Subject: Cordless pool cleaner for our 2-metre range

Hello,

We make pool fittings and hand vacuums and sell them through garden and pool shops. Owners of small pools keep asking for a cordless robotic pool cleaner that does the floor while they do something else. We want to build 30,000 a year.

It is for flat floors, from small garden pools up to 50 m², in water up to 2 m deep at 5 to 35 °C, chlorinated or salted, and it will lie in the sun between runs. It should run for 50 minutes on a charge, find its own way, turn back at walls and not keep to one track. It must hold back grit of 0.2 mm and larger and take at least 2.5 litres of leaves and dirt. IP68, please, and it must stop by itself out of the water.

Many of our customers are elderly. Keep it under 4 kg dry. They will lift it out full of water, by hand or with a hook on a pole, and most of the water should be gone in 15 seconds. Emptying the dirt must need no tools.

It has to pack into a carton of 400 × 400 × 220 mm inside. Parts may lie loose in the carton if the owner can fit them with a screwdriver. It must charge from the charger we already buy: 12.6 V, 1 A, with two sockets for 3 mm pins, 8 mm apart, in a plug that is round at one end and square at the other.

The works cost should stay under 45 euros with the battery, without the charger. We mould plastics, have our own toolroom and run assembly lines. Machining, presswork, casting, forging, welding, rubber, wire, foam, coating and electronics come from subcontractors nearby.

Could you send us a proposal?

Regards,
Head of product, pool accessories

The designer's answer:

**What 50 minutes and 50 m² ask for**

A machine that sweeps 200 mm wide at 15 m/min covers 0.2 × 15 × 50 = 150 m² in a run. That is three passes over the largest pool, enough for a path that isn't planned. The charger's 12.6 V means three lithium-ion cells in series. 50 minutes at 30 W take 25 Wh. Cells of 2.6 Ah would hold 11.1 × 2.6 = 29 Wh and fall short once age or cold water takes about 13% of it. So the pack has 3.2 Ah cells of the same size: 11.1 × 3.2 = 35.5 Wh, of which nearly 30% can be lost. That makes 30 W the limit for everything on board.

The heaviest load comes at the end of the run. The machine weighs 35 N and may hold about 8 litres of water, so whatever the owner grips must carry about 115 N.

**A jet instead of driven wheels**

A pump is needed anyway, to draw dirt in. Driven wheels would need less power, but also at least one more gearmotor with its own shaft seal. They would need grip too: the machine weighs only some 6 to 9 N under water, and at a friction of 0.3 on slimy tile that gives 1.8 to 2.7 N at best. The pump's outflow can push instead. An estimated 1.7 L/s through 1090 mm² leaves at 1.56 m/s and gives 1.7 × 1.56 = 2.65 N, of which 2.56 N push level, as the jet rises at 15°. At 0.25 m/s the body's drag is about 2 N, the tall fin adds 0.45 N and the wheels about 0.2 N, and bringing the water taken in up to speed costs 1.7 × 0.25 = 0.43 N. Together that is 3.1 N, more than the jet gives, so the balance lies at about 13.5 m/min, or 135 m² in a run, which is still 2.7 passes over the largest pool.

The duct's floor rises at 15°, so the jet also presses the machine down with about 0.7 N. All wheels run free on plain bores. One motor serves the cost aim best.

**Turning back without a second motor**

The jet must change ends at each wall. A second pump would add a 280 g motor and bring the mass to about 3.9 kg before its impeller and seals. Running one centrifugal pump backward gives only some 0.3 L/s. A wall switch and an actuator would need another sealed drive.

Instead, a cup with one port, the diverter, surrounds the impeller. The water's swirl tries to turn it with about 70 N mm. A fin above the shell decides when it may. The fin has about 0.012 m² of area, and at 0.25 m/s it feels 31 Pa × 0.012 m² × 1.2 × 155 mm = 69 N mm about its axis.

Each leg's pivot carries two fingers, at 27 and 14 mm from the axis. The diverter's lug waits on the first. When the fin leans past 18° the lug slips on to the second, where the port faces its duct squarely. At a wall the drag ends, two springs raise the fin, and under 10° the lug goes free for half a turn to the other pivot. Tripping takes an estimated 52 N mm. At 13.5 m/min the fin feels only about 56 N mm, which is too close: a larger fin or softer springs must be worked out before release. At the release the springs give 18 N mm against 8 of friction.

If the fin never trips, the controller misses the dip in motor current that each half turn makes. After a minute it runs the pump backward for 4 s, which takes the lug back to the other pivot.

The fin is also the handle. It comes off with two screws, for the carton.

**A path that doesn't repeat**

One guide wheel at each end swings in a blind curved slot from 1.5° to 6.5°. Both trail in one direction and lead in the other. With the wheels' stems 137 mm from the middle, the way out has a radius of 137 / tan 1.5° = 5.2 m and the way back 1.2 m. For a small pool both forks are refitted half round, into slots of 3° to 12°.

**The pump and its sealed unit**

The motor is a brushed 42 mm can rated at 0.076 N m and 2,500 rpm. That is 20 W at the shaft from 30 W, and an aluminium plate leads the other 10 W through the lid to the water. It drives a 48 mm open impeller directly. Two lip seals, 5 × 16 × 5, with grease between them guard the shaft, and a washer above them slings grit away.

Housing and lid are glass-filled PP, 3 mm thick. At 2 m the water presses them together with about 0.02 MPa × 10,000 mm² = 200 N. Their O-ring, 112 × 3, is squeezed sideways from 3 to 2.35 mm, so it puts no load on the screws.

**Dirt below, clean water above**

Water enters through two openings of 23 × 140 mm in the tray. Silicone flaps keep the dirt in when the pump stops. A 180 micron mesh roofs the tray round the drive unit, since a bag round the pump would have far less area. The tray's inside is about 4.4 litres; the drive unit's well, wheel housings, inlets and ballast leave about 3.3.

Four screened drains of about 1,000 mm² each have umbrella valves, which suction shuts and the water's weight opens. Two steel plates, together 0.5 kg, lie low in the tray and keep it upright on the floor.

Two arched latches hold tray and top together. Each closes over an arch of the bumper, so the lifted load passes from arch to arch and the small hooks only keep the latch from swinging out.

**Thirty thousand a year, from few tools**

At this volume the plastics are injection moulded in the buyer's own halls. Pieces that come twice are identical, and most are simply turned half round, so bezels, flaps, pivots, caps, latches, wheels and forks need one tool each. Moulding asks for 1° of draft, 0.6° on tall ribs and 2.5° where steel shuts on steel.

- ASA for most of what lies in the sun, PC for the fin and top cover, PP for the side wheels.
- ABS for the pump chamber, end caps, flap strips and board carrier.
- Acetal for the diverter, pivots and guide wheels, which rub.
- The side wheels' axles are moulded on the tray by side slides. If the full machine is set down on its two side wheels, each takes 58 N. The tread meets the ground 17.8 mm beyond the gussets' ends, so the axle sees 58 × 17.8 / 165 = 6 MPa there.
- Contact pins and hinge pins are cold headed, ballast and motor plate stamped, scrapers extruded, foam and mesh die-cut.

Motor, battery, sealed switch, seals, drain screens and screws are bought.

**Leads**

Twelve short leads run from one board to the battery, motor, switch, charging pins and two water probes. No two of the five plugs are alike, and no lead crosses a joint. Loops let the housing be plugged in while the lid is held 55 mm clear.

**Building and opening it**

Motor and board go into the lid, battery, switch and pins into the housing, and the two are screwed together. Diverter, impeller and chamber follow from above. The shell takes the cover, pivots, end caps and springs, then the drive unit and the bumper from below. The tray is fitted out on its own, the filter laid in, the top set on, and the latches pinned to the tray and shut. To empty it, the owner opens only the latches. To reach the battery, the housing is unscrewed from below with the tray off.

**Check against the brief**

- Run of 50 minutes: 71 minutes by calculation with a new pack, and still 50 when age or cold water has taken nearly 30% of its charge. The blocking diode in the charging line keeps the pack a little under 12.6 V; the charge this costs comes off the same 30% and has to be worked out. The 3.2 Ah cells cost more than 2.6 Ah ones and charge for longer; to be tested at 5 °C.
- 50 m², small pools, turning back at walls, changing track: to be tested, once a larger fin or softer springs let the fin trip its catch with more to spare.
- 2 m, IP68, 5 to 35 °C, stopping out of water: to be tested. The lip seals will wear, and how many hours they stay tight must be found, to set when they are changed.
- Chlorine, salt and sun: to be tested. The fin's springs are stainless 316 like the screws, since 304 pits in salted water. The ballast is mild steel that relies on its coating.
- Grit of 0.2 mm: missed over the outlet flaps. The mesh holds it back, at 0.18 mm. The fin's journals have 0.15 mm of play, since 0.4 mm would let grit past. Their screws alone would let the end caps sit 0.2 mm aside and pinch the journals, so two tongues on each cap hold it in the shell to within 0.1 mm. But over each outlet flap's hinge a slit of up to 2 mm leads in under the top cover and may let a little grit past. It must come under 0.2 mm, and a seal that closes it over the hinge and round the pin's ends, yet lets the flap swing, has to be worked out. Whether the fin swings freely with so little play, and the whole machine, is to be tested.
- Dirt room: met, about 3.3 litres.
- Mass: met, 3.6 kg.
- Carton: met, 332 × 352 × 196 mm with the fin lying flat on top.
- Draining in 15 s: estimated at 10 s, to be tested. Lifting at 115 N, by hand or with a pole's hook in the 105 mm between fin and cover: to be tested.
- Emptying without tools: met.
- Charger: met, with 3 mm pins 8 mm apart in a keyed socket.
- 45 euros: not costed. One motor, free wheels, the fin's catch and shared tools serve it.

Weak spots: a machine set down within about 0.2 m of the wall it drives at may have to be moved by hand, because the backward jet gives only about 0.1 N. The instructions therefore have it set down with a side wheel toward the nearest wall and 0.5 m clear at both ends. It may still steer into the wall beside it, so this start is to be tested. The 0.8 mm gap round the diverter leaks some of the flow. On dry ground, about 14 N at the fin's tip tips the machine over.

The model that follows still has the slits over the flaps, and a fin and springs that leave too little to spare at the catch. Both must be put right before release.

design.py (build123d, millimetres) builds the pieces and their assembly, and ends with product, the parts list, where each made piece names the folder of its shop programs. Its other words: bodies: what moves as one, the first standing still; joins: how the copies of a body hold; joints: a tree, each at 0 in the pose drawn; after: joints that move first; holds_by: the pair that keeps a setting, or hand, or load; stops: copies that meet at the end of a range; followers: pushed along until they touch; rolls: how it runs on the floor; springs: their two ends; cables: drawn only; order: each copy with the way it comes from, and how far; show: about six seconds of the product at work; along: threaded on before the wire is fixed; limbs: a latch, tab or flap that bends as part of its piece; yearly: how many are made in a year; spec: the ratings, loads, sizes and flows of such a product; drives: what moves each axis. Part 1 of 3:

FILE: design.py
"""Cordless robotic pool cleaner: a jet-driven floor cleaner with a drag fin that turns the jet round at each wall."""

import functools
import math

from build123d import *


DRAFT = 1.0
DEEP_DRAFT = 0.6  # on ribs, bores and tall thin walls
SHUT_OFF_DRAFT = 2.5  # on the edges of ports and notches
WALL = 2.5
PILOT, CLEAR, BOSS = 2.3, 3.3, 6.5  # for the 2.9 thread-forming screw
BIG_PILOT, BIG_CLEAR, BIG_BOSS = 2.8, 4.0, 7.5  # for the 3.5 thread-forming screw

# Shell. A contour is (half length, half width, fullness, heights at BEARINGS from the nose to the wheel).
BEARINGS = (0, 22.5, 45, 56.25, 67.5, 78.75, 90)
STATIONS = 24  # points on a quarter of a contour
SHELL_WALL = 3.2
SHELL_FOOT = (154, 153.5, 3.9)
SHELL_FOOT_Z, SHELL_ARCH_R, SHELL_SWELL = 80, 69.5, 19
SHELL_STEPS = [
    (153, 152, 3.9, (89, 90, 93, 97.5, 105.5, 123, 132.5)),
    (147, 144, 3.8, (90, 91.5, 96, 100.5, 110.5, 127, 134.5)),
    (143.5, 129, 2.95, (108.5, 112.5, 121, 128.5, 138.5, 145, 147)),
    (134, 105, 3.0, (111, 116, 124, 132, 140.5, 146.5, 148.5)),
    (130, 82, 3.3, (129.5, 130.5, 140, 150, 158.5, 164.5, 166.5)),
]
SHELL_MOUTH = (118.5, 75.5, 2.8, (139, 139.5, 145, 153, 159.5, 165, 167))
STEP_ROUND = 1.2
LEDGE_W, LEDGE_DROP = 3.5, 5.5  # the cover's edge closes on it; its underside lies so far under the mouth
RIB_T, RIB_FOOT_Z = 1.6, 88
BUMPER_SCREWS = [(135, 42), (92, 133)]  # in each quarter
COVER_SCREW, COVER_LUG_Z = (35, 53), 159
MOUNT_R, MOUNT_ANGLE, MOUNT_Z, MOUNT_D = 100, 52, 124, 13  # of the drive unit

# Bumper
BUMPER_HEM, BUMPER_HEM_Z = (166, 166, 4.3), 46
BUMPER_SHOULDER, BUMPER_SHOULDER_Z, BUMPER_ARCH_R = (164.5, 164.5, 4.4), 72, 62.5
BUMPER_WALL, SEAM = 3.2, 0.05  # the shell closes on the bumper, since the pump sucks behind the seam
BUMPER_LUG_Z = (79.5, 82)  # where the shell's bosses stand, at the nose and at the side
BROW_R, BROW_FOOT_Z, BROW_Y = (44.5, 50.2, 53), 52, 172.7  # the inner arch: opening, lining, outside

# Top cover, bezel and outlet flap
COVER_TOP, COVER_T, COVER_GAP, DOME_MARGIN = 182, 3, 0.3, 13
WINDOW_X, WINDOW_HALF, WINDOW_R, WINDOW_SILL_Z = (71, 111), 39, (7, 14), 143
BEZEL_CENTRE, BEZEL_R = (-22, -31), 215  # the arc that the bezel's face follows, in x and z
DUCT_HALF, DUCT_FLOOR_Z, RAMP_X = 19.1, 125, 46  # the floor rises straight to the lip
FLAP_HALF, FLAP_TIP_X, FLAP_T, FLAP_REACH, FLAP_CORNER = 18.6, 106.6, 2, 43.8, 2.5
FLAP_HINGE, FLAP_PIN_D, FLAP_OPEN = (68, 162.5), 3, 80
BEZEL_SCREW = (55, 24.2)

# Fin, pivots and end caps
FIN_OUTER = [(99, 166), (99.3, 200), (98, 250), (92.5, 290), (78, 312), (49, 327.5), (0, 335.5)]
FIN_INNER = [(86.3, 166), (85.3, 200), (82.5, 228), (75.5, 255), (60, 273), (35, 283), (0, 287)]
FIN_RIM, FIN_BEAD, FIN_RIB, FIN_WEB = 7, 3.4, 2.9, 1.2  # half depths
FIN_RIB_FIRST, FIN_RIB_PITCH, FIN_RIBS = 112, 33.5, 9  # where the 45 degree ribs cross the centre line
FIN_FOOT_Z, FIN_SCREW, SCREW_COLLAR = 164.5, (92.5, 153), (8.5, 6, 1.6)
ARM_Y, ARM_HALF = (86, 99.5), 7
SOCKET_Y, SOCKET_HALF = (88, 97), 4.55  # for the fin's tongue
PIVOT_Z, FIN_LEAN = 120, 35
FIN_TRIP, FIN_RELEASE = 18, 10  # the lug slips off the first finger past one lean, and off the second under the other
SLOT_Y, SLOT_FLOOR_Z, SLOT_HALF, SLOT_RAKE = (85, 102.5), 137, 32, 24
JOURNAL_D, JOURNAL_PLAY, STUB_END = (12, 10), 0.15, 105.5  # inner and outer; the play keeps out grit of 0.2
FINGER_R, FINGER_T, FINGER_Y, CATCH_Y = (27, 14), 3, 60, (72.5, 75)  # the first and the second finger, and their plate
CAP_HALF, CAP_FLOOR_Z, CAP_SCREW_X = 22, 111.5, 28
SPRING_Y, SPRING_D, SPRING_WIRE = 78.5, 5, 0.4
SPRING_DROP, SPRING_GROOVE_D, HORN_Z, HORN_W, HORN_NOTCH = 24, 2.6, (73.8, 77), 2.2, 0.8  # its peg on the pivot and its horn on the end cap

# Tray
TRAY_Z, TRAY_WALL = (12, 68), 3.5
TRAY_TOP, TRAY_TUCK = (157, 153, 4.0), 3
TRAY_NOSE, NOSE_TUCK, NOSE_HALF = (160.5, 160, 4.4), 3.5, 99
FLOOR_Z = TRAY_Z[0] + TRAY_WALL
WELL_R = 56
DRUM_R, DRUM_Y = 46.4, (140, 169.2)
INLET_X, INLET_HALF, INLET_Z = (75, 98), 70, 28
STRIP_X, STRIP_PITCH, STRIP_SIZE, STRIP_COLLAR_D = 67.5, 56, (11, 128, 2.5), 5.6
INLET_FLAP_T = 1.5
BALLAST, BALLAST_Y, BALLAST_Z, BALLAST_HOLE = (140, 38, 6), 106, 18, 7.5  # they sink the robot and keep it upright
SCRAPER_X, SCRAPER_L, SCRAPER_T, SCRAPER_GRIP = 63.5, 200, 3, 4
LIP_T, LIP_Z = 0.6, 1.5
DRAIN_AT, DRAIN_D, DRAIN_HUB_D, DRAIN_STEM_D = (104, 100), 40, 10, 4  # in each quarter
SCREEN, VALVE = (44, 1.2), (47, 1)  # across and thick
FILTER_T, MESH_T, FILTER_BAND = 3, 0.3, 14
VENT, VENTS = (3, 1.2), 2  # wide and deep: they let the air out of the well, so that the water reaches the probes
GASKET = (108, 117, 4)

# Wheels and latches
WHEEL_R, WHEEL_W, WHEEL_Y = 43, 26.5, 149.5
WHEEL_PART = 14  # the tread's crown, from the back face
SIPES, SIPE = 12, (1.2, 0.6)  # in each of the tread's two rows: wide and deep
WHEEL_MOUTH_R, SPOKES, SPOKE_W = 33, 6, 6
AXLE_D, HUB_Z, HUB_TOP, HUB_CAP_D, HUB_BORE = 12, (-3.5, 13.5), 21, 26, 22
GUSSETS, GUSSET_R, WHEEL_WASHER = 6, 17, (16, 1.2)  # at the axle's root and tip
HUB_CATCH_Z, HUB_LEG_W, HUB_BARB, HUB_CAP_TURN = 15.4, 5, 0.4, 46  # the hub cap's two snap legs
GUIDE_AT, GUIDE_R, GUIDE_W, GUIDE_TRAIL = (137, -11), 19, 12, 5
POCKET_R, POCKET_Z = 27, 44
STEM_D, NECK_D, SOCKET_Z = 10, 7, 58
PEG_R, PEG_D, PEG_TOP = 16, 4, 47.5
STEER = (1.5, 6.5)  # trailing, the forks lie at the near stop, and leading at the far one: 5.2 m of radius out, 1.2 m back
STEER_TIGHT = (3, 12)  # for a small pool both forks are turned half round, into their other slots
GUIDE_AXLE_D, FORK_GAP, FORK_CHEEK = 4, 14, 3
LATCH_Y, LATCH_HINGE, LATCH_OPEN = 166.5, (161.5, 41), 116
LATCH_FOOT_X, LATCH_SHOULDER, LATCH_CROWN_R = (56.5, 74), (65, 80), 63.5
KNUCKLE_X, EAR_T, LATCH_PIN_HOLE = (61, 68.5), 4, 3
HOOK_X, HOOK_TIP_Y, HOOK_T = (59.4, 64.8), 158.8, 1.5
HOOK_BARB, HOOK_GAP, HOOK_BEND, KEEPER_Y = 0.8, 0.25, 4, (160.9, 163)  # the gap leaves a lift to the latch's arch

# Sealed drive unit
HOUSING_Z, HOUSING_R, HOUSING_WALL = (21, 88), 54, 3
FLANGE_R, FLANGE_T = 61.7, 4.4
ORING, GROOVE = (112, 3), (4.2, 2.35)  # high and deep: the ring seals sideways, and loads no screw
SPIGOT_R, SPIGOT_Z, SPIGOT_PLAY = 56.3, 81, 0.3
LID_SCREW_R, LID_SCREWS = 66, 6
LID_TOP = 101
SEAL, SEALS, SEAL_Z, SEAL_BOSS_D, SEAL_BOSS_TOP = (5, 16, 5), 2, 101.5, 22, 112.5
MOTOR_Z, PLATE_T, PLATE_CORNERS = 95, 3, [(45, 22), (47, -19), (22, -45)]
CARRIER_Z, CARRIER_SCREW, CARRIER_GAP = MOTOR_Z - WALL, (28, 10), 34
BOARD, BOARD_Y, BOARD_Z, BOARD_HOLE = (64, 54, 1.6), -25, 61, (28, 23)
BOARD_PLUGS = {  # the first row's middle, pitch and height; no plug fits another's socket
    "battery": (-8, 15, 3.96, 16.5), "button": (7.5, 15, 3, 17), "motor": (7.5, -17, 3, 17), "charger": (-24, 6, 2.5, 10), "probes": (-16, -20, 2, 8)}
MOTOR_D, MOTOR_L, MOTOR_PILOT, MOTOR_SCREW_X, MOTOR_TAB_X = 42.2, 60, (17.5, 4.5), 14.5, 14  # the 755 motor's face
SHAFT_D, SHAFT_FLAT, SHAFT_Z = (5, 4, 3), 1.5, (113.5, 123, 130.5)  # the shoulder, the M3 thread begins, the end
BATTERY, BATTERY_Y = (55, 19, 68), 35
PAD, FOAM_SQUEEZE = (44, 15, 4), 1.2
BUTTON_X, BUTTON_BARREL, BUTTON_HEAD, BUTTON_DEPTH, BUTTON_TAB = 35, 19, 22, 30, 4.75
BOOT_T, BOOT_CROWN = 1, 1.8
SQUEEZE = 0.2  # how far rubber is pressed under a head or a strip
PORT_X, PORT_PITCH, PORT_Z, TETHER_Y, TETHER_Z = -37, 8, 13, 22, 11.3
PROBE = (14, -38)
PIN_D, PIN_Z, PIN_COLLAR, PIN_SEAT_Z = 3, (14.5, 31.5), (6.4, 1.3), 26
PIN_RING, PIN_GLAND = (3, 1.5), (5.4, 2)  # the O-ring 3 x 1.5 is squeezed by a fifth
TAG_T, TAG_BEND, TAG_H = 0.3, 4.5, 7.5  # the M3 solder tag

# Pump
IMPELLER_R, IMPELLER_Z, VANES = 24, (122.2, 137), 6
VANE_LINE = [(11, 0), (17.5, -54), (23, -104)]  # radius and bearing; it meets the water in the eye at about 25 degrees
VANE_T, HUB_FLARE = 1.6, 6  # a vane's thickness at its root, and the radius from the hub into the disc
EYE_R, EYE_LIP, DIVERTER_R, DIVERTER_TOP, DIVERTER_WALL = 17.5, 2, 40.4, 160, 2.7
BAFFLE_R, BAFFLES, PORT_BAR_Y, PADDLE = 32.5, (60, 180, 300), 6.3, (55, 110.5)  # the paddles' reach and lower edge
SLEEVE_TOP, DIVERTER_FLOAT = 111, (0.9, 0.1)  # under the sleeve and over the spindle's tip, as the pump lifts it
LUG_Y, LUG_W, LUG_T = (55, 67.8), 8.5, 2.4  # its tooth
CHAMBER_Z, CHAMBER_R, POST_R = (122.5, 166), 41.2, 80
SPINDLE_D, SPINDLE_Z = 5, 158.4


def slope(degrees):
    return math.tan(math.radians(degrees))


def polar(r, degrees):
    return r * math.cos(math.radians(degrees)), r * math.sin(math.radians(degrees))


def quartered(*points):
    """Each point in all four quarters."""
    return [(sx * x, sy * y) for x, y in points for sx, sy in ((1, 1), (-1, 1), (-1, -1), (1, -1))]


ENDS = [Rot(0, 0, 0), Rot(0, 0, 180)]  # all that is there twice is turned half round
MOUNTS = quartered(polar(MOUNT_R, MOUNT_ANGLE))
POSTS = quartered(polar(POST_R, MOUNT_ANGLE))
LID_HOLES = [polar(LID_SCREW_R, 30 + k * 360 / LID_SCREWS) for k in range(LID_SCREWS)]
PORT_PINS = [(PORT_X, s * PORT_PITCH / 2) for s in (1, -1)]
PROBE_PINS = [(s * PROBE[0], PROBE[1]) for s in (1, -1)]
BUMPER_LUGS = [(x, y, z) for screw, z in zip(BUMPER_SCREWS, BUMPER_LUG_Z) for x, y in quartered(screw)]
SLOT_MID = sum(SLOT_Y) / 2
BAFFLE_SCREWS = [polar(BAFFLE_R, bearing) for bearing in BAFFLES]
DRAINS = quartered(DRAIN_AT)
SHOULDER_Z = TRAY_Z[1] + FILTER_T + GASKET[2] - FOAM_SQUEEZE
# With the lug on the second finger the port faces the duct; as drawn, it waits at the first.
DIVERTER_POSE = math.degrees(math.asin((FINGER_R[1] - 0.1) / math.hypot(FINGER_R[0], FINGER_Y)) - math.atan2(FINGER_R[0], FINGER_Y))


# Drafted features. Each has its size at z0 and narrows toward z1; a negative draft widens it.


def peg(x, y, d, z0, z1, draft=DRAFT):
    plane = Plane((x, y, z0), z_dir=(0, 0, 1 if z1 > z0 else -1))
    if not draft:
        return Solid.make_cylinder(d / 2, abs(z1 - z0), plane)
    return Solid.make_cone(d / 2, d / 2 - abs(z1 - z0) * slope(draft), abs(z1 - z0), plane)


def pilot(x, y, z0, z1, d=PILOT):
    """The hole for a thread-forming screw: it has its size half way along the thread."""
    return peg(x, y, d + 0.1, z0, z1, DEEP_DRAFT)


def block(x0, x1, y0, y1, z0, z1, draft=DRAFT, r=0):
    (x0, x1), (y0, y1), lean = sorted((x0, x1)), sorted((y0, y1)), abs(z1 - z0) * slope(draft)
    wires = []
    for z, less in ((z0, 0), (z1, lean)):
        face = Face.make_rect(x1 - x0 - 2 * less, y1 - y0 - 2 * less, Plane(((x0 + x1) / 2, (y0 + y1) / 2, z)))
        wires.append((face.fillet_2d(r - less, face.vertices()) if r else face).outer_wire())
    return Solid.make_loft(wires, ruled=True)


def prism(sketch, z0, z1, draft=DRAFT):
    face = sketch.faces()[0]
    if not draft:
        return Solid.extrude(Pos(0, 0, z0) * face, (0, 0, z1 - z0))
    rim = face.outer_wire()
    return Solid.make_loft([Pos(0, 0, z0) * rim, Pos(0, 0, z1) * rim.offset_2d(-abs(z1 - z0) * slope(draft), kind=Kind.INTERSECTION)], ruled=True)


def tapered(plan, z0, z1, draft=DRAFT):
    """A loft from plan(0) to plan(less), for outlines that are drawn with their own inset."""
    return Solid.make_loft([Pos(0, 0, z) * plan(less).wire() for z, less in ((z0, 0), (z1, abs(z1 - z0) * slope(draft)))], ruled=True)


def turned(points, rounds=()):
    """A section of (r, z) points turned about Z; rounds are (index of a point, radius)."""
    face = Face(Wire.make_polygon([(r, 0, z) for r, z in points]))
    for k, radius in rounds:
        face = face.fillet_2d(radius, [face.vertices().sort_by_distance((points[k][0], 0, points[k][1]))[0]])
    return Solid.revolve(face, 360, Axis.Z)


def vane(points, width, z0, z1, draft=DRAFT):
    """A drafted wall along the arc through three points."""
    arc = Edge.make_three_point_arc(*points)
    centre, lean = arc.arc_center, abs(z1 - z0) * slope(draft)
    start = arc @ 0 - centre
    out, sense = start.normalized(), math.copysign(1, start.cross(arc % 0).Z)
    corners = [arc @ 0 + out * side * (width / 2 - less) + (0, 0, z) for side, less, z in ((-1, 0, z0), (1, 0, z0), (1, lean, z1), (-1, lean, z1))]
    return Solid.revolve(Face(Wire.make_polygon(corners)), math.degrees(arc.length / arc.radius), Axis(centre, (0, 0, sense)))


def across(points, y0, y1):
    """A section of (x, z) points drawn along Y."""
    return Solid.extrude(Face(Wire.make_polygon([(x, y0, z) for x, z in points])), (0, y1 - y0, 0))


def along_y(solid, x=0, z=0):
    """A feature built along Z, laid along +Y through (x, z)."""
    return Plane((x, 0, z), x_dir=(1, 0, 0), z_dir=(0, 1, 0)) * solid


def along_x(solid, y=0, z=0):
    return Plane((0, y, z), x_dir=(0, 1, 0), z_dir=(1, 0, 0)) * solid


def both_ends(*solids):
    return [end * solid for end in ENDS for solid in solids]


# Sculpted skins. A contour is the points of one quarter; a skin is lofted from contour to contour.


def height_at(heights, bearing):
    """A smooth run through the heights at BEARINGS, level at the nose and at the wheel."""
    k = max(i for i in range(len(BEARINGS) - 1) if BEARINGS[i] <= bearing)
    rates = [(b - a) / (v - u) for a, b, u, v in zip(heights, heights[1:], BEARINGS, BEARINGS[1:])]
    slopes = [0, *(2 * p * q / (p + q) if p * q > 0 else 0 for p, q in zip(rates, rates[1:])), 0]
    h = BEARINGS[k + 1] - BEARINGS[k]
    t = (bearing - BEARINGS[k]) / h
    return (1 + 2 * t) * (1 - t) ** 2 * heights[k] + t * (1 - t) ** 2 * h * slopes[k] + t * t * (3 - 2 * t) * heights[k + 1] + t * t * (t - 1) * h * slopes[k + 1]


def arched(start, radius, swell=0, blend=5):
    """The height over x of an edge that swells from the nose to the middle, and rises over the wheel."""

    def height(x):
        level = start + swell * (1 - x / SHELL_FOOT[0]) ** 2
        rise = WHEEL_R + math.sqrt(max(radius**2 - x**2, 0)) - level
        return level + max(rise, 0) + max(2 * blend - abs(rise), 0) ** 2 / (8 * blend)

    return height


def contour(a, b, n, z, first=0, count=STATIONS):
    points = []
    for k in range(count + 1):
        bearing = first + (90 - first) * k / count
        c, s = (abs(v) for v in polar(1, bearing))
        reach = (c**n + s**n) ** (-1 / n)
        x = a * reach * c
        points.append(Vector(x, b * reach * s, z(x) if callable(z) else height_at(z, bearing) if isinstance(z, tuple) else z))
    return points


def tangents(points):
    wrapped = [Vector(points[1].X, -points[1].Y, points[1].Z), *points, Vector(-points[-2].X, points[-2].Y, points[-2].Z)]
    return [(b - a) / 2 for a, b in zip(wrapped, wrapped[2:])]


def inset(points, by, rise=0, z=None):
    """The contour moved inward in plan, and raised or laid level."""
    return [Vector(*tuple(p + Vector(-t.Y, t.X).normalized() * by)[:2], p.Z + rise if z is None else z) for p, t in zip(points, tangents(points))]


def lining(contours, wall):
    """The contours of a surface one wall inside the given one, which runs upward and inward."""
    out = []
    for k, points in enumerate(contours):
        row = []
        for i, (p, t) in enumerate(zip(points, tangents(points))):
            normals = [t.cross(contours[j + 1][i] - contours[j][i]).normalized() for j in (k - 1, k) if 0 <= j < len(contours) - 1]
            row.append(p - (normals[0] + normals[-1]) * (wall / (1 + normals[0].dot(normals[-1]))))
        out.append(row)
    return out


def edges_of(points, corners=()):
    """The edges of a whole contour; it has a sharp corner at each point that corners names."""
    ways, cuts, quarter = tangents(points), [0, *corners, len(points) - 1], []
    for i, j in zip(cuts, cuts[1:]):
        ends = [points[i + 1] - points[i] if i in corners else ways[i], points[j] - points[j - 1] if j in corners else ways[j]]
        quarter.append(Edge.make_spline(points[i : j + 1], ends, parameters=list(range(j - i + 1)), scale=False))
    half = quarter + [edge.mirror(Plane.YZ) for edge in quarter]
    return half + [edge.mirror(Plane.XZ) for edge in half]


def outline(points, corners=()):
    return Face(Wire(edges_of(points, corners)))


def skin(contours, rounds=None, ring=False, corners=()):
    """A solid through the contours: a closed ring, or capped at its level first and last. rounds: {index: run of the rounded edge}."""
    groups = []
    for k, points in enumerate(contours):
        if run := (rounds or {}).get(k):
            before, after = ([p + (q - p).normalized() * min(run, 0.42 * (q - p).length) for p, q in zip(points, contours[j])] for j in (k - 1, k + 1))
            groups.append([before, [(a + p * 2 + b) / 4 for a, p, b in zip(before, points, after)], after])
        else:
            groups.append([points])
    groups = [[edges_of(points, corners) for points in group] for group in groups]
    faces = [Face.make_surface_from_curves(a, b) for low, high in zip(groups, groups[1:] + groups[:1] * ring) for a, b in zip(low[-1], high[0])]
    faces += [face for group in groups if len(group) > 1 for face in Shell.make_loft([Wire(edges) for edges in group]).faces()]
    if not ring:
        faces += [Face(Wire(groups[k][0])) for k in (0, -1)]
    return Solid(Shell(faces))


# The top: shell, bumper, cover, bezels and flaps


@functools.cache
def shell_contours():
    return [contour(*SHELL_FOOT, arched(SHELL_FOOT_Z, SHELL_ARCH_R, SHELL_SWELL, 4)), *(contour(*step) for step in SHELL_STEPS), contour(*SHELL_MOUTH)]


@functools.cache
def shell_room():
    """All that lies under the middle of the shell's wall: bosses and pockets end on it."""
    foot, mouth = shell_contours()[0], shell_contours()[-1]
    ledge = 0.5 - LEDGE_DROP
    skirt = [inset(foot, -30, z=60), inset(foot, -30, 0.5), inset(foot, SHELL_WALL / 2, 0.5)]
    return skin([*skirt, *lining(shell_contours(), SHELL_WALL / 2)[1:-1], inset(mouth, -1.6, -3.6), inset(mouth, LEDGE_W - 1, ledge), inset(mouth, LEDGE_W + 1, ledge), inset(mouth, LEDGE_W + 6, z=120)])


def fin_slot(grow=0):
    """The pocket that a leg of the fin leans in, on the +Y side."""
    low, high = SLOT_FLOOR_Z - grow, COVER_TOP
    half, lean = SLOT_HALF + grow * 0.65, (high - low) * slope(DEEP_DRAFT) * (1 if grow < WALL else -1)
    sizes = ((low, half, 0), (high, half + (high - low) * slope(SLOT_RAKE), lean))
    return Solid.make_loft([Wire.make_rect(2 * x, SLOT_Y[1] - SLOT_Y[0] + 2 * (grow + y), Plane((0, SLOT_MID, z))) for z, x, y in sizes], ruled=True)


def saddles(reach=15):
    """The bores of a pivot's two journals, on the +Y side."""
    return [along_y(peg(0, 0, d + JOURNAL_PLAY, SLOT_MID, SLOT_MID + side * reach, 0), z=PIVOT_Z) for d, side in zip(JOURNAL_D, (-1, 1))]


def rib(start, end, height=45):
    """An upright wall on the line between two points, drafted from its lower edge."""
    side = Vector(start[1] - end[1], end[0] - start[0]).normalized()
    corners = [(s * (RIB_T / 2 + z * slope(DEEP_DRAFT)), z) for s, z in ((-1, 0), (1, 0), (1, height), (-1, height))]
    return Solid.extrude(Face(Wire.make_polygon([Vector(start) + side * y + (0, 0, z) for y, z in corners])), Vector(end) - start)


def make_shell():
    outer = shell_contours()
    foot, mouth = outer[0], outer[-1]
    seat = [Vector(p.X, p.Y, dome_z(edge.X, edge.Y) - COVER_T - SEAM) for p, edge in zip(mouth, inset(mouth, COVER_GAP + 0.2))]
    top = [inset(seat, 0.1), inset(seat, LEDGE_W - 0.1), inset(mouth, LEDGE_W, -LEDGE_DROP), inset(mouth, -2.4, -LEDGE_DROP)]
    under = SLOT_FLOOR_Z - WALL
    with BuildPart() as shell:
        add(skin([*outer, *top, *lining(outer, SHELL_WALL)[-2:0:-1], inset(foot, SHELL_WALL)], {k: STEP_ROUND for k in range(1, 6)}, ring=True))
        bosses = [(x, y, BOSS, PILOT, z) for x, y, z in BUMPER_LUGS] + [(x, y, BIG_BOSS, BIG_PILOT, MOUNT_Z) for x, y in MOUNTS]
        pockets = both_ends(fin_slot(WALL + 0.3))
        ribs = [rib((*mount, MOUNT_Z + 6), (*boss, RIB_FOOT_Z)) for screw in BUMPER_SCREWS for mount, boss in zip(MOUNTS, quartered(screw))]
        add([solid for feature in ribs for solid in (feature & shell_room()).solids()])
        add([solid for feature in pockets + [peg(x, y, d, z, z + 45, -DEEP_DRAFT) for x, y, d, _, z in bosses] for solid in (feature & shell_room()).solids()])
        add(both_ends(block(-CAP_HALF - WALL, CAP_HALF + WALL, SLOT_Y[0] - WALL, SLOT_Y[1] + WALL, PIVOT_Z, under - 0.2, -DEEP_DRAFT)))  # saddle box
        add([peg(x, y, BOSS + 1, PIVOT_Z, under, -DRAFT) for x, y in quartered((CAP_SCREW_X, SLOT_MID))])
        x, y = COVER_SCREW
        for sx, sy in quartered((1, 1)):
            add(block(sx * (x - 4.5), sx * (x + 4.5), sy * (y - 4.5), sy * (SHELL_MOUTH[1] - 2), COVER_LUG_Z - WALL, COVER_LUG_Z, r=2))
        with Locations(*ENDS):
            add(fin_slot(), mode=Mode.SUBTRACT)
            add(block(-CAP_HALF - 0.15, CAP_HALF + 0.15, SLOT_Y[0] - 0.15, SLOT_Y[1] + 0.15, PIVOT_Z, under - 0.3, DEEP_DRAFT), mode=Mode.SUBTRACT)
            stop = [(ARM_HALF / math.cos(math.radians(FIN_LEAN)) + (z - PIVOT_Z) * slope(FIN_LEAN), z) for z in (under - 0.3, SLOT_FLOOR_Z)]
            add(across([*stop, *((-x, z) for x, z in stop[::-1])], *SLOT_Y), mode=Mode.SUBTRACT)  # its ends stop the fin
            add(saddles(), mode=Mode.SUBTRACT)
        holes = [peg(x, y, CLEAR, COVER_LUG_Z - 4, COVER_LUG_Z + 1, 0) for x, y in quartered(COVER_SCREW)]
        holes += [pilot(x, y, PIVOT_Z, under - 1) for x, y in quartered((CAP_SCREW_X, SLOT_MID))]
        for x, y, _, d, z in bosses:
            roof = max(point.Z for point, _ in shell_room().find_intersection_points(Axis((x, y, 0), (0, 0, 1))))
            holes.append(pilot(x, y, z, min(roof - 2.2, z + 10 * d), d))
        add(holes, mode=Mode.SUBTRACT)
    return shell.part


def bumper_contours():
    seat = inset(shell_contours()[0], 0, -SEAM)
    return contour(*BUMPER_HEM, BUMPER_HEM_Z), contour(*BUMPER_SHOULDER, arched(BUMPER_SHOULDER_Z, BUMPER_ARCH_R)), seat


def arch(r, y, foot):
    """An arch about the wheel's axle, whose legs splay down to the height foot."""
    x, z = polar(r, 2)
    splay = x + (WHEEL_R + z - foot) * slope(2)
    bow = Edge.make_three_point_arc((-x, y, WHEEL_R + z), (0, y, WHEEL_R + r), (x, y, WHEEL_R + z))
    return Wire([bow, *Wire.make_polygon([bow @ 1, (splay, y, foot), (-splay, y, foot), bow @ 0], close=False).edges()])


def vault(r, y0, y1, foot, flare=0):
    """A solid arch from y0 to y1, where it is larger by flare."""
    return Solid.make_loft([arch(r, y0, foot), arch(r + flare, y1, foot)], ruled=True)


def make_bumper():
    hem, shoulder, seat = bumper_contours()
    press, under = TRAY_Z[1] + FILTER_T, -BUMPER_WALL  # a rib under the seat presses on the filter frame
    outside = [hem, shoulder, inset(seat, -1.5), inset(seat, 3.5), inset(seat, 3.7, 3), inset(seat, 5.6, 3), inset(seat, 6, -BUMPER_WALL)]
    inside = [inset(seat, 3, under), inset(seat, 2.5, z=press), inset(seat, 0.8, z=press), inset(seat, 0.3, under), inset(shoulder, BUMPER_WALL, -1.7), inset(hem, BUMPER_WALL)]
    opening, lined, brow = BROW_R
    with BuildPart() as bumper:
        add(skin(outside + inside, {1: 2.6}, ring=True))
        with Locations(*ENDS):
            add(vault(brow + 0.6, BUMPER_SHOULDER[1] - 1.2, BROW_Y + 1, BROW_FOOT_Z - 12, -1.2) & block(-60, 60, 150, BROW_Y, BROW_FOOT_Z, 110, DEEP_DRAFT))
            add(vault(lined, DRUM_Y[0], BROW_Y, 30, (DRUM_Y[0] - BROW_Y) * slope(DEEP_DRAFT)) & block(-60, 60, 130, BROW_Y - WALL + 0.3, 35, 110, DEEP_DRAFT), mode=Mode.SUBTRACT)
            add(vault(opening, BROW_Y - 5, BROW_Y + 1, 30), mode=Mode.SUBTRACT)
        ((nose_x, nose_y), (side_x, side_y)), (nose_z, side_z) = BUMPER_SCREWS, BUMPER_LUG_Z
        keeper = LATCH_SHOULDER[1] - HOOK_T - HOOK_GAP
        for sx, sy in quartered((1, 1)):
            add(block(sx * (nose_x - 5), sx * (SHELL_FOOT[0] - 4.5), sy * (nose_y - 5), sy * (nose_y + 5), nose_z - WALL, nose_z, r=1))
            add(block(sx * (side_x - 5), sx * (side_x + 5), sy * (side_y - 5), sy * (side_y + 11), side_z - WALL, side_z, r=1))
            add(block(sx * HOOK_X[0], sx * HOOK_X[1], sy * KEEPER_Y[0], sy * KEEPER_Y[1], keeper, BUMPER_SHOULDER_Z - 0.4, -DRAFT))  # for the latch's hook
            add(block(sx * (HOOK_X[0] - 0.6), sx * (HOOK_X[1] + 0.6), sy * (HOOK_TIP_Y - 0.4), sy * (KEEPER_Y[0] - 0.2), keeper - 1, keeper + 8, -DRAFT), mode=Mode.SUBTRACT)
        add([peg(x, y, CLEAR + 0.3, z - WALL - 1, z + 1, 0) for x, y, z in BUMPER_LUGS], mode=Mode.SUBTRACT)
    return bumper.part


def dome_z(x, y):
    """The cover's crown: it meets the shell's mouth all round, and is fullest over the ducts."""
    a, b, n, heights = SHELL_MOUTH
    bearing = math.atan2(abs(y) / b, abs(x) / a)
    reach = (abs(x / a) ** n + abs(y / b) ** n) ** (1 / n)
    return COVER_TOP - (COVER_TOP - height_at(heights, math.degrees(bearing))) * reach ** (2.85 - 0.85 * math.sin(bearing) ** 4)


@functools.cache
def dome(drop=0):
    """All that lies under the cover's crown, lowered by drop."""
    xs, ys = ([(half + DOME_MARGIN) * k / 12 for k in range(-12, 13)] for half in SHELL_MOUTH[:2])
    sections = [Edge.make_spline([(x, y, dome_z(x, y) - drop) for y in ys], parameters=list(range(len(ys)))) for x in xs]
    return Solid.extrude(Shell.make_loft([Wire([section]) for section in sections]).face(), (0, 0, -100))


def window(grow=0, end=WINDOW_X[1]):
    """The outlet's recess in plan, at the +X end."""
    with BuildSketch() as plan:
        with Locations(((WINDOW_X[0] + end) / 2, 0)):
            Rectangle(end - WINDOW_X[0] + 2 * grow, 2 * (WINDOW_HALF + grow))
        for side, radius in zip((0, -1), WINDOW_R):
            fillet(plan.vertices().group_by(Axis.X)[side], radius + grow)
    return plan.sketch


def under_bezel(lift=0, half=60):
    """All that lies under the bezel's face, raised by lift."""
    return along_y(peg(0, 0, 2 * (BEZEL_R + lift), -half, half, 0), *BEZEL_CENTRE)


def bezel_z(x, lift=0):
    return BEZEL_CENTRE[1] + math.sqrt((BEZEL_R + lift) ** 2 - (x - BEZEL_CENTRE[0]) ** 2)


def recess(grow=0):
    """The window, and the bay that runs out of it over the sill toward the nose."""
    bay = prism(window(grow, SHELL_MOUTH[0] + 10), COVER_TOP - 6, WINDOW_SILL_Z - grow * 0.7, DEEP_DRAFT) - under_bezel(2 - grow * 0.7)
    return bay + prism(window(grow), COVER_TOP - 6, 130, DEEP_DRAFT)


def flap_notch(grow=0):
    """The open flap stops in this notch of the cover."""
    half = FLAP_HALF + 0.6 + grow
    return block(60, WINDOW_X[0] + 5, -half, half, dome_z(WINDOW_X[0], FLAP_HALF) - 1.7 + grow, 150 - 10 * grow, -SHUT_OFF_DRAFT)


def make_top_cover():
    edge = inset(shell_contours()[-1], COVER_GAP + 0.1)
    with BuildPart() as cover:
        add(skin([inset(edge, 0, z=125), inset(edge, 0.7, z=COVER_TOP + 5)]) & dome())
        add(dome(COVER_T), mode=Mode.SUBTRACT)
        collar = (prism(window(2.2, WINDOW_X[1] + 1.2), 175, SHELL_MOUTH[3][0] - 2, DEEP_DRAFT) & dome(COVER_T / 2)) - under_bezel(0.2)
        add(both_ends(*collar.solids()))
        add(both_ends(flap_notch()), mode=Mode.SUBTRACT)
        add([solid for x, y in quartered(COVER_SCREW) for solid in (peg(x, y, BOSS, COVER_LUG_Z, COVER_TOP, -DRAFT) & dome(COVER_T / 2)).solids()])
        add(both_ends(recess()), mode=Mode.SUBTRACT)
        add([pilot(x, y, COVER_LUG_Z, COVER_LUG_Z + 9) for x, y in quartered(COVER_SCREW)], mode=Mode.SUBTRACT)
    return cover.part


def duct(grow=0, start=30):
    """The water's way from the chamber to the flap, which it leaves 15 degrees above level."""
    floor, lip_x = DUCT_FLOOR_Z - grow, FLAP_TIP_X - 3.5 + grow * 0.8
    lip = (lip_x, bezel_z(FLAP_TIP_X - 3.5, -FLAP_T - 0.1) - 1.2 - grow * 0.8)
    with BuildSketch(Plane.XZ) as side:
        with BuildLine():
            Polyline((0, floor), (RAMP_X, floor), lip, (lip_x + 1, 175), (0, 175), close=True)
        make_face()
    half = DUCT_HALF + grow
    return extrude(side.sketch, 30, both=True, mode=Mode.PRIVATE) & block(start, 130, -half, half, CHAMBER_Z[1] + 10, 115, DEEP_DRAFT)


def make_outlet_bezel():
    top, (pin_x, pin_z), neck = CHAMBER_Z[1], FLAP_HINGE, WINDOW_X[0] - 2.6
    with BuildPart() as bezel:
        add((prism(window(1.2), 130, 170, DEEP_DRAFT) & under_bezel()) - under_bezel(-WALL, 70))
        add(duct(WALL, neck - 2) & under_bezel(-0.6))
        add(duct(WALL) & block(30, neck, -30, 30, 115, top, DEEP_DRAFT))
        add([peg(BEZEL_SCREW[0], s * BEZEL_SCREW[1], BOSS + 0.5, top, top - 10) for s in (1, -1)])
        add(duct(start=20), mode=Mode.SUBTRACT)
        add(block(neck, FLAP_TIP_X + 0.6, -DUCT_HALF, DUCT_HALF, top + 10, 130, DEEP_DRAFT, FLAP_CORNER + 0.9) - under_bezel(-FLAP_T), mode=Mode.SUBTRACT)  # the flap's seat
        sill = block(0, 60, 0.6 - DUCT_HALF, DUCT_HALF - 0.6, CHAMBER_Z[0] - 2, DUCT_FLOOR_Z + 1, 0)
        add([peg(0, 0, 2 * (CHAMBER_R + WALL) + 0.3, CHAMBER_Z[0] - 1, top + 1, DEEP_DRAFT) - sill, peg(0, 0, 2 * CHAMBER_R, CHAMBER_Z[0] - 1, top + 1, DEEP_DRAFT)], mode=Mode.SUBTRACT)
        add([along_y(peg(0, 0, FLAP_PIN_D + 0.4, -25, 25, 0), pin_x, pin_z), block(pin_x - 1.7, pin_x + 1.7, -25, 25, pin_z, top + 1, -DRAFT)], mode=Mode.SUBTRACT)
        add([pilot(BEZEL_SCREW[0], s * BEZEL_SCREW[1], top, top - 11) for s in (1, -1)], mode=Mode.SUBTRACT)
    return bezel.part


def make_outlet_flap():
    with BuildPart() as flap:
        swept = along_y(peg(0, 0, 2 * FLAP_REACH, -FLAP_HALF, FLAP_HALF, 0), *FLAP_HINGE) & block(FLAP_HINGE[0], 120, -30, 30, 130, 170, 0)
        add((swept & under_bezel()) - under_bezel(-FLAP_T, 70))
        fillet([edge for edge in flap.edges() if edge.center().X > FLAP_TIP_X - 3 and edge.length < 2 * FLAP_T], FLAP_CORNER)
        add(along_y(peg(0, 0, 4, -FLAP_HALF, FLAP_HALF, 0), *FLAP_HINGE))  # hinge barrel
        add(along_y(peg(0, 0, FLAP_PIN_D, -DUCT_HALF - WALL, DUCT_HALF + WALL, 0), *FLAP_HINGE))
    return flap.part


# The fin and its pivots


def fin_line(points, by, z=0):
    """One of the fin's two arches, moved inward by so much."""
    line = Edge.make_spline([*points, *((-x, y) for x, y in points[-2::-1])])
    spots = [line.position_at(k / 40) + line.tangent_at(k / 40).rotate(Axis.Z, 90) * by for k in range(41)]
    return Edge.make_spline([Vector(p.X, points[0][1] if k in (0, 40) else p.Y, z) for k, p in enumerate(spots)], parameters=list(range(41)))


def between(first, second):
    return Wire([first, Edge.make_line(first @ 1, second @ 1), second, Edge.make_line(second @ 0, first @ 0)])


def make_fin():
    """X across the robot, Y up, Z along the travel."""
    tongue, (screw_x, screw_y) = SOCKET_HALF - 0.35, FIN_SCREW
    with BuildPart() as fin:
        web = Face(between(fin_line(FIN_OUTER, 1.2), fin_line(FIN_INNER, -1)))
        add(prism(web, -FIN_WEB, FIN_WEB, 0))
        for points, near, far, half in ((FIN_OUTER, 0, 2.7, FIN_RIM), (FIN_INNER, -2.1, 0, FIN_BEAD)):
            lean = half * slope(1.5)
            add(Solid.make_loft([between(fin_line(points, near + less, z), fin_line(points, far - less, z)) for z, less in ((-half, lean), (0, 0), (half, lean))], ruled=True))
        ribs = [Pos(0, FIN_RIB_FIRST + k * FIN_RIB_PITCH) * Rot(0, 0, -45) * block(-160, 160, -0.9, 0.9, -FIN_RIB, FIN_RIB, 0) for k in range(FIN_RIBS)]
        field = prism(web, -FIN_RIM, FIN_RIM, 0) - block(-110, 110, 150, FIN_FOOT_Z + 12, -10, 10, 0)
        add([solid for rib in ribs for solid in (rib & field).solids()])
        for side in (1, -1):
            inner = side * (ARM_Y[0] - 0.2)
            for way in (1, -1):
                add(block(inner, side * ARM_Y[1], FIN_FOOT_Z, FIN_FOOT_Z + WALL, 0, way * (FIN_RIM + 0.1)))
                add(block(inner, inner + side * 2.8, FIN_FOOT_Z + 1, FIN_FOOT_Z + 9, 0, way * (FIN_RIM - 0.1)))
                add(block(side * (SOCKET_Y[0] + 0.35), side * (SOCKET_Y[1] - 0.35), screw_y - 8, FIN_FOOT_Z + 1, 0, way * tongue))  # tongue
            for low, high, half in ((screw_y - 6.2, screw_y - 3.2, 2), (screw_y + 3.2, FIN_FOOT_Z - 3.5, 1.1)):  # cored, but solid at its root
                add([block(side * screw_x - half, side * screw_x + half, low, high, way * FIN_WEB, way * 5, -DRAFT) for way in (1, -1)], mode=Mode.SUBTRACT)
            add(peg(side * screw_x, screw_y, PILOT + 0.1, -FIN_RIM, FIN_RIM, 0), mode=Mode.SUBTRACT)
    return fin.part


def sector(inner, outer, first, last):
    """A part of a ring, between two bearings."""
    with BuildSketch() as plan:
        with BuildLine():
            CenterArc((0, 0), outer, first, last - first)
            CenterArc((0, 0), inner, first, last - first)
            for bearing in (first, last):
                Line(polar(inner, bearing), polar(outer, bearing))
        make_face()
    return plan.sketch


def catch_room():
    """All that lies inboard of the back of the catch's plate, which is drafted to both sides."""
    back, reach = CATCH_Y[1], 60
    return across([(-reach, 0), (reach, 0), (reach, back - reach * slope(DEEP_DRAFT)), (0, back), (-reach, back - reach * slope(DEEP_DRAFT))], -reach, reach)


def pivot_hollows(grow=0):
    """The room of the fin's tongue, and the bore that cores the journals."""
    inner, half = JOURNAL_D[0], SOCKET_HALF + grow
    socket = along_y(block(-half, half, -SOCKET_Y[1] - grow, grow - SOCKET_Y[0], FIN_FOOT_Z - PIVOT_Z + 1, inner / 2 - 1 - grow, DEEP_DRAFT))
    return socket, peg(0, 0, inner - 4.6 + 2 * grow, CATCH_Y[0], STUB_END - 2 + grow, 1.6)


def make_fin_pivot():
    """Y up from the pivot's axis, Z outward from the robot's middle. Its inner end is the escapement: the diverter's lug
    comes from -X, waits on the first finger, drops to the second as drag leans the fin, and goes free as the fin rises.
    Both fingers stand on one side of the axis, so a lug that rides high or low moves the trip and the release the same way."""
    (inner, outer), (first, second), (face, back) = (d / 2 for d in JOURNAL_D), FINGER_R, CATCH_Y
    top, screw, (collar, well, proud) = FIN_FOOT_Z - PIVOT_Z - 0.1, (FIN_SCREW[1] - PIVOT_Z, FIN_SCREW[0]), SCREW_COLLAR
    trip, release = (180 - lean + side * math.degrees(math.asin(LUG_T / 2 / (r - FINGER_T / 2))) for lean, side, r in ((FIN_TRIP, 1, first), (FIN_RELEASE, -1, second)))
    thrust, groove = SLOT_Y[1] - 0.4, SPRING_GROOVE_D / 2
    with BuildPart() as pivot:
        with BuildSketch() as plate:
            Circle(inner + 2)
            add(sector(inner, first + 1, 177 - FIN_LEAN, 183 + FIN_LEAN))
            Polygon((-inner, 0), (-3, -SPRING_DROP), (3, -SPRING_DROP), (inner, 0), align=None)
            with Locations((0, -SPRING_DROP)):
                Circle(3)
        add(prism(plate.sketch, back, face, 0) & catch_room())
        add([prism(sector(r - FINGER_T, r, *span), FINGER_Y, face, -DEEP_DRAFT) for r, span in ((first, (trip, 180 + FIN_LEAN)), (second, (180 - FIN_LEAN, release)))])
        add(turned([(0, face), (inner, face), (inner, ARM_Y[0]), (ARM_HALF, ARM_Y[0]), (ARM_HALF, thrust), (outer, thrust), (outer, STUB_END - 0.5), (outer - 0.5, STUB_END), (0, STUB_END)]))
        add([along_x(block(0, top, *ARM_Y, 0, side * ARM_HALF, DEEP_DRAFT)) for side in (1, -1)])
        neck = [(2, face), (2, SPRING_Y - 1.2), (groove, SPRING_Y - 0.4), (groove, SPRING_Y + 0.4), (1.8, SPRING_Y + 1), (1.8, SPRING_Y + 1.6), (1.2, SPRING_Y + 2.4)]
        add(Pos(0, -SPRING_DROP) * turned([(0, face), *neck, (0, SPRING_Y + 2.4)]))  # for the spring's hook
        add([along_x(peg(0, 0, 6.5, ARM_HALF - 0.5, ARM_HALF + 2.5, 8), *screw), along_x(peg(0, 0, collar, -ARM_HALF, -ARM_HALF - proud, 3), *screw)])
        add([along_x(peg(0, 0, CLEAR, -2 * ARM_HALF, 2 * ARM_HALF, 0), *screw), along_x(peg(0, 0, well, -ARM_HALF, -2 * ARM_HALF, -3), *screw), *pivot_hollows()], mode=Mode.SUBTRACT)
    return pivot.part


def cap_body(less=0):
    """The end cap's cup on the +Y side."""
    floor, depth = CAP_FLOOR_Z - WALL + less, SLOT_Y[1] - SLOT_Y[0] + 2 * (WALL - less)
    sizes = ((PIVOT_Z, CAP_HALF + WALL - less, depth), (floor, CAP_HALF - less, depth - 2 * (PIVOT_Z - floor) * slope(DRAFT)))
    return Solid.make_loft([Wire.make_rect(2 * x, y, Plane((0, SLOT_MID, z))) for z, x, y in sizes], ruled=True)


def cap_leg(y0, y1):
    """The leg that hangs from the end cap's inner wall, between two places across; it leans inboard."""
    lean = (PIVOT_Z - HORN_Z[0]) * slope(DEEP_DRAFT)
    sizes = ((PIVOT_Z, 6, 0), (HORN_Z[0], 2.5, lean))
    return Solid.make_loft([Wire.make_rect(2 * x, y1 - y0, Plane((0, (y0 + y1) / 2 - y, z))) for z, x, y in sizes], ruled=True)


LEG_Y = (SLOT_Y[0] - WALL - 0.1, SLOT_Y[0])


def make_end_cap():
    """The lower half of a pivot's two saddles. Its leg holds the spring in the open, where pliers reach it."""
    low, high = HORN_Z
    with BuildPart() as cap:
        add([cap_body(), cap_leg(*LEG_Y), block(-HORN_W / 2, HORN_W / 2, SPRING_Y - 2.6, LEG_Y[0] + 1, low, high)])
        add(block(-CAP_SCREW_X - 4.5, CAP_SCREW_X + 4.5, SLOT_MID - 4.5, SLOT_MID + 4.5, PIVOT_Z, PIVOT_Z - WALL, r=4))
        add([cap_body(WALL), *saddles(), block(-HORN_W, HORN_W, SPRING_Y - 1, SPRING_Y + 1, low, low + HORN_NOTCH, 35)], mode=Mode.SUBTRACT)
        add([peg(side * CAP_SCREW_X, SLOT_MID, CLEAR, PIVOT_Z - 4, PIVOT_Z + 1, 0) for side in (1, -1)], mode=Mode.SUBTRACT)
        # Two tongues place it in the shell's saddle box, so that it can't pinch the journals
        add([block(side * (CAP_HALF - 1.7), side * (CAP_HALF + 0.18), SLOT_Y[0] - 0.18, SLOT_Y[1] + 0.18, PIVOT_Z - 6, PIVOT_Z + 2.5) for side in (1, -1)])
    return cap.part


SPRING_Z = (HORN_Z[0] + HORN_NOTCH, PIVOT_Z - SPRING_DROP + SPRING_GROOVE_D / 2)  # where its hooks bear: under the horn, and on top of the peg
SPRING_L = SPRING_Z[1] - SPRING_Z[0]


def make_fin_spring():
    """A tension spring with a hook on the pivot's peg and one on the end cap's horn, drawn as its envelope."""
    with BuildPart() as spring:
        with BuildSketch():
            Circle(SPRING_D / 2)
            Circle(SPRING_D / 2 - SPRING_WIRE, mode=Mode.SUBTRACT)
        extrude(amount=SPRING_L)
    return spring.part


# The tray, its latches and its wheels

TRAY_CORNERS = (6, 7)


def tray_contour(less, z):
    """The tray's wall in plan, with the nose that stands out at each end."""
    down = (TRAY_Z[1] - min(z, TRAY_Z[1])) / (TRAY_Z[1] - TRAY_Z[0])
    (a, b, n), half = TRAY_NOSE, NOSE_HALF - less - down
    a, b = a - less - NOSE_TUCK * down, b - less - NOSE_TUCK * down
    nose = [Vector(a * (1 - (half * k / 6 / b) ** n) ** (1 / n), half * k / 6, z) for k in range(7)]
    a, b, n = TRAY_TOP
    a, b, half = a - less - TRAY_TUCK * down, b - less - TRAY_TUCK * down, half + 0.6
    return nose + contour(a, b, n, z, math.degrees(math.atan2(half / b, (1 - (half / b) ** n) ** (1 / n))), 14)


def tray_body(less=0, top=TRAY_Z[1]):
    floor, run = TRAY_Z[0] + less, 6 - less
    return skin([tray_contour(less, top), tray_contour(less, floor), tray_contour(less + 2.5 * run, floor)], {1: run}, corners=TRAY_CORNERS)


def wheel_well(grow=0, reach=DRUM_Y[1] + 5, draft=DEEP_DRAFT):
    """The room of the wheel on the +Y side."""
    back = DRUM_Y[0] - grow
    return vault(DRUM_R + grow, back, reach, 0, (reach - back) * slope(draft))


def guide_pocket(grow=0):
    """The room of the guide wheel at the +X end, open to the nose."""
    (x, y), r = GUIDE_AT, POCKET_R + grow
    with BuildSketch() as plan:
        with Locations((x + 25, y)):
            SlotCenterToCenter(50, 2 * r)
    return prism(plan.sketch, 0, POCKET_Z + grow)


def inlet(grow=0, z0=TRAY_Z[0] - 1, z1=INLET_Z + 1):
    return block(INLET_X[0] - grow, INLET_X[1] + grow, -INLET_HALF - grow, INLET_HALF + grow, z0, z1, r=9 + grow)


def scraper_groove(grow, z0, z1, draft=DEEP_DRAFT):
    return block(SCRAPER_X - SCRAPER_T / 2 - grow, SCRAPER_X + SCRAPER_T / 2 + grow, 0.2 - SCRAPER_L / 2 - grow, SCRAPER_L / 2 - 0.2 + grow, z0, z1, draft)

def peg_slots(grow=0):
    """The blind curved slots that bound the forks' swing. All lie to one side of straight, and the two ends mirror each other."""
    slots = []
    for side in (1, -1):
        for middle, (near, far) in ((0, STEER), (180, STEER_TIGHT)):
            with BuildSketch(Pos(side * GUIDE_AT[0], side * GUIDE_AT[1])) as plan:
                with BuildLine(mode=Mode.PRIVATE) as arc:
                    CenterArc((0, 0), PEG_R, middle + side * near, side * (far - near))
                SlotArc(arc.edge(), PEG_D + 0.25 + 2 * grow)
            slots.append(prism(plan.sketch, POCKET_Z, PEG_TOP + 0.5 + grow, DEEP_DRAFT))
    return slots


def drain():
    """A seat for the screen, and four openings under it."""
    with BuildSketch() as plan:
        Circle(DRAIN_D / 2)
        Circle(DRAIN_HUB_D / 2, mode=Mode.SUBTRACT)
        with PolarLocations(0, 2, 0, 180):
            Rectangle(DRAIN_D, WALL, mode=Mode.SUBTRACT)
        Circle(DRAIN_STEM_D / 2)
    openings = [Solid.extrude(Pos(0, 0, TRAY_Z[0]) * face, (0, 0, TRAY_WALL)) for face in plan.faces()]
    return peg(0, 0, SCREEN[0] + 0.3, SCREEN_Z, FLOOR_Z + 1, -DRAFT) + openings


def latch_ear(x0, x1):
    """A lug for the latch's pin on the +Y side."""
    (y, z), r = LATCH_HINGE, 4.2
    wires = []
    for reach, less in ((y - 14.5, -0.25), (y, 0)):
        wires.append(Wire.make_rect(x1 - x0 - 2 * less, 2 * (r - less), Plane(((x0 + x1) / 2, reach, z), x_dir=(1, 0, 0), z_dir=(0, 1, 0))))
    return Solid.make_loft(wires, ruled=True) + along_x(peg(0, 0, 2 * r, x0, x1, 0), y, z)


EARS_X = [(KNUCKLE_X[0] - 0.3 - EAR_T, KNUCKLE_X[0] - 0.3), (KNUCKLE_X[1] + 0.3, KNUCKLE_X[1] + 0.3 + EAR_T)]
STRIP_SCREWS = [(STRIP_X, k * STRIP_PITCH) for k in (-1, 0, 1)]
AXLE_END = WHEEL_Y + HUB_Z[1] + 0.4
SCREEN_Z = FLOOR_Z - SCREEN[1]


def make_tray(drilled=True):
    bottom, top = TRAY_Z
    (guide_x, guide_y), roof = GUIDE_AT, POCKET_Z + TRAY_WALL
    within = tray_body(TRAY_WALL / 2, top + 40)
    with BuildPart() as tray:
        add(tray_body())
        add(tray_body(TRAY_WALL, top + 1), mode=Mode.SUBTRACT)
        drum = wheel_well(TRAY_WALL + 0.2, DRUM_Y[1], -DEEP_DRAFT) & block(-70, 70, DRUM_Y[0] - TRAY_WALL - 0.2, 200, FLOOR_Z - 1, 100, DEEP_DRAFT)
        fender = drum & block(-70, 70, DRUM_Y[0] + 3, 200, BUMPER_HEM_Z, 100, 0)
        add(both_ends((drum & within) + fender, guide_pocket(TRAY_WALL) & within))
        add(peg(0, 0, 2 * (WELL_R + TRAY_WALL) + 1.2, FLOOR_Z - 1, top, DEEP_DRAFT))  # the well round the drive unit
        add([slot & within for slot in peg_slots(2)])
        with Locations(*ENDS):
            add(inlet(WALL, FLOOR_Z - 1, INLET_Z))
            for x, y in STRIP_SCREWS:
                add([peg(x, y, BOSS, INLET_Z, FLOOR_Z - 1, -DEEP_DRAFT), block(x, INLET_X[0] - 1, y - 1, y + 1, INLET_Z, FLOOR_Z - 1, -DEEP_DRAFT)])
            add(scraper_groove(2, bottom + 1, bottom - SCRAPER_GRIP) - scraper_groove(0, bottom, bottom - 6, -DEEP_DRAFT))
            add(turned([(0, roof - 1), (7.8, roof - 1), (7.6, SOCKET_Z), (0, SOCKET_Z)]).moved(Location((guide_x, guide_y, 0))))
            add(peg(0, BALLAST_Y, BALLAST_HOLE - 0.2, FLOOR_Z - 1, BALLAST_Z + BALLAST[2] - 0.2))
            for side in (1, -1):
                end = side * (BALLAST[0] / 2 + 0.4)
                rail = BALLAST_Y + side * BALLAST[1] / 3
                add(block(-BALLAST[0] / 2 + 8, BALLAST[0] / 2 - 8, rail - 0.9, rail + 0.9, FLOOR_Z - 1, BALLAST_Z))
                add(block(end, end + side * 2.2, BALLAST_Y - 14, BALLAST_Y + 14, FLOOR_Z - 1, BALLAST_Z + 4))
                add([latch_ear(*sorted((side * x0, side * x1))) - tray_body(TRAY_WALL / 2) for x0, x1 in EARS_X])
        with Locations(*ENDS):
            add([wheel_well(), guide_pocket(), inlet()], mode=Mode.SUBTRACT)
            root, heel, r = DRUM_Y[0], WHEEL_Y + HUB_Z[0] - 0.3, AXLE_D / 2
            axle = [(0, root - 2), (r + 0.06, root - 2), (r - 0.24, AXLE_END - 0.5), (r - 0.7, AXLE_END), (0, AXLE_END)]
            gusset = across([(r - 1, root - 1), (GUSSET_R + 1, root - 1), (r + WALL, heel), (r - 1, heel)], -2, 2) & block(0, 30, -1.2, 1.2, root - 1, heel)
            add([along_y(feature, z=WHEEL_R) for feature in (turned(axle), *(Rot(0, 0, 30 + k * 360 / GUSSETS) * gusset for k in range(GUSSETS)))])
            add(along_y(pilot(0, 0, AXLE_END, DRUM_Y[0] - 1, BIG_PILOT), z=WHEEL_R), mode=Mode.SUBTRACT)
            add([peg(guide_x, guide_y, STEM_D + 0.5, POCKET_Z - 1, SOCKET_Z - WALL, DEEP_DRAFT), peg(guide_x, guide_y, NECK_D + 0.3, SOCKET_Z - 4, SOCKET_Z + 1, 0)], mode=Mode.SUBTRACT)
            add([pilot(x, y, INLET_Z, FLOOR_Z) for x, y in STRIP_SCREWS] + [pilot(0, BALLAST_Y, BALLAST_Z + BALLAST[2], FLOOR_Z - 0.7)], mode=Mode.SUBTRACT)
            if drilled:
                add([along_x(peg(0, 0, LATCH_PIN_HOLE, side * 54, side * 78, 0), *LATCH_HINGE) for side in (1, -1)], mode=Mode.SUBTRACT)
        add(peg_slots() + [Pos(x, y) * drain() for x, y in DRAINS], mode=Mode.SUBTRACT)
        add(peg(0, 0, 2 * WELL_R + 1.2, bottom - 4, top + 1, DEEP_DRAFT), mode=Mode.SUBTRACT)
    return tray.part


def latch_face(less=0):
    """X along the robot, Y up from the wheel's axle."""
    toe, heel, foot = LATCH_FOOT_X[0] + less, LATCH_FOOT_X[1] - 1.3 * less, LATCH_HINGE[1] - WHEEL_R + less
    shoulder_x, high, crown = LATCH_SHOULDER[0] - 0.8 * less, LATCH_SHOULDER[1] - WHEEL_R - less, LATCH_CROWN_R - less
    inner, knee = BROW_R[2] + 0.25 + less, BROW_FOOT_Z - WHEEL_R - 1
    crown_x, knee_x = math.sqrt(crown**2 - high**2), math.sqrt(inner**2 - knee**2)
    with BuildSketch() as face:
        with BuildLine():
            ThreePointArc((-knee_x, knee), (0, inner), (knee_x, knee))
            Polyline((knee_x, knee), (toe - 1, knee - 2), (toe, foot), (heel, foot), (shoulder_x, high), (crown_x, high))
            ThreePointArc((crown_x, high), (0, crown), (-crown_x, high))
            Polyline((-crown_x, high), (-shoulder_x, high), (-heel, foot), (-toe, foot), (1 - toe, knee - 2), (-knee_x, knee))
        make_face()
        fillet([v for v in face.vertices() if abs(v.Y - high) < 0.01 and abs(v.X) < shoulder_x - 1], 14 + less)
        fillet([v for v in face.vertices() if abs(v.Y - high) < 0.01 and abs(v.X) > shoulder_x - 1], 3 - less)
    return face.sketch


def make_latch():
    """Z outward from its back."""
    depth, pin = BROW_Y - LATCH_Y, (LATCH_HINGE[1] - WHEEL_R, LATCH_HINGE[0] - LATCH_Y)
    with BuildPart() as latch:
        add(tapered(latch_face, 0, depth))
        add(tapered(lambda less: latch_face(2.1 + less), 0, depth - WALL), mode=Mode.SUBTRACT)
        for side in (1, -1):  # knuckles
            x0, x1 = sorted(side * x for x in KNUCKLE_X)
            barrel = along_x(peg(0, 0, 7.6, x0 - 1, x1 + 1, 0), *pin) + block(x0 - 1, x1 + 1, pin[0] - 3.8, pin[0] + 3.8, pin[1], 1, -DRAFT)
            add([barrel & block(x0, x1, -10, 10, 0, -10), block(x0, x1, pin[0] - 3.8, pin[0] + 3.8, 0, depth - 1)])
            add(block(x0 + 2.2, x1 - 2.2, pin[0] - 1.8, pin[0] + 1.8, depth - WALL - 0.2, -12, -DRAFT), mode=Mode.SUBTRACT)
        add(along_x(peg(0, 0, LATCH_PIN_HOLE + 0.2, -80, 80, 0), *pin), mode=Mode.SUBTRACT)
        top, root, tip, neck = LATCH_SHOULDER[1] - WHEEL_R, depth - WALL, HOOK_TIP_Y - LATCH_Y, KEEPER_Y[0] - LATCH_Y
        under, barb = top - HOOK_T, top - HOOK_T - HOOK_BARB
        hook = Face(Wire.make_polygon([(top, root + 0.5), (top - 0.15, tip), (under, tip), (barb, neck - 0.9), (barb, neck - 0.45), (under, neck + 0.1), (under, neck + 3), (under - 0.2, root + 0.5)]))
        for side in (1, -1):  # a springy hook at each shoulder clicks over the bumper's keeper
            add(block(side * (HOOK_X[0] - 1.2), side * 75, barb - 1, top + 5, root, -1, -DRAFT), mode=Mode.SUBTRACT)
            add(along_x(prism(hook, side * HOOK_X[0], side * HOOK_X[1], 0)))
    return latch.part


def spoke(width, less=0):
    """A swept spoke with its dished face; with less, the hollow behind it."""
    inner, outer, r, z = HUB_BORE / 2, WHEEL_MOUTH_R + 3, WHEEL_MOUTH_R, WHEEL_W - less
    with BuildSketch(Plane.XZ) as dish:
        with BuildLine():
            Polyline((r - 4 + less, z - 1.5), (outer, z - 0.7), (outer, 0), (5, 0), (5, z - 6), (9, z - 6))
            ThreePointArc((9, z - 6), (21 + less, z - 6.6), (r - 4 + less, z - 1.5))
        make_face()
    arm = vane([polar(inner, 16), polar((inner + outer) / 2, 2.5), polar(outer, 0)], width, HUB_Z[1] - 1 - less, WHEEL_W)
    arm &= Pos(0, -15, 0) * Solid.extrude(dish.sketch.face(), (0, 30, 0))
    return arm & block(inner + 1 + 1.3 * less, outer - 1.6 - 1.3 * less, -15, 15, 0, WHEEL_W, DEEP_DRAFT * bool(less))
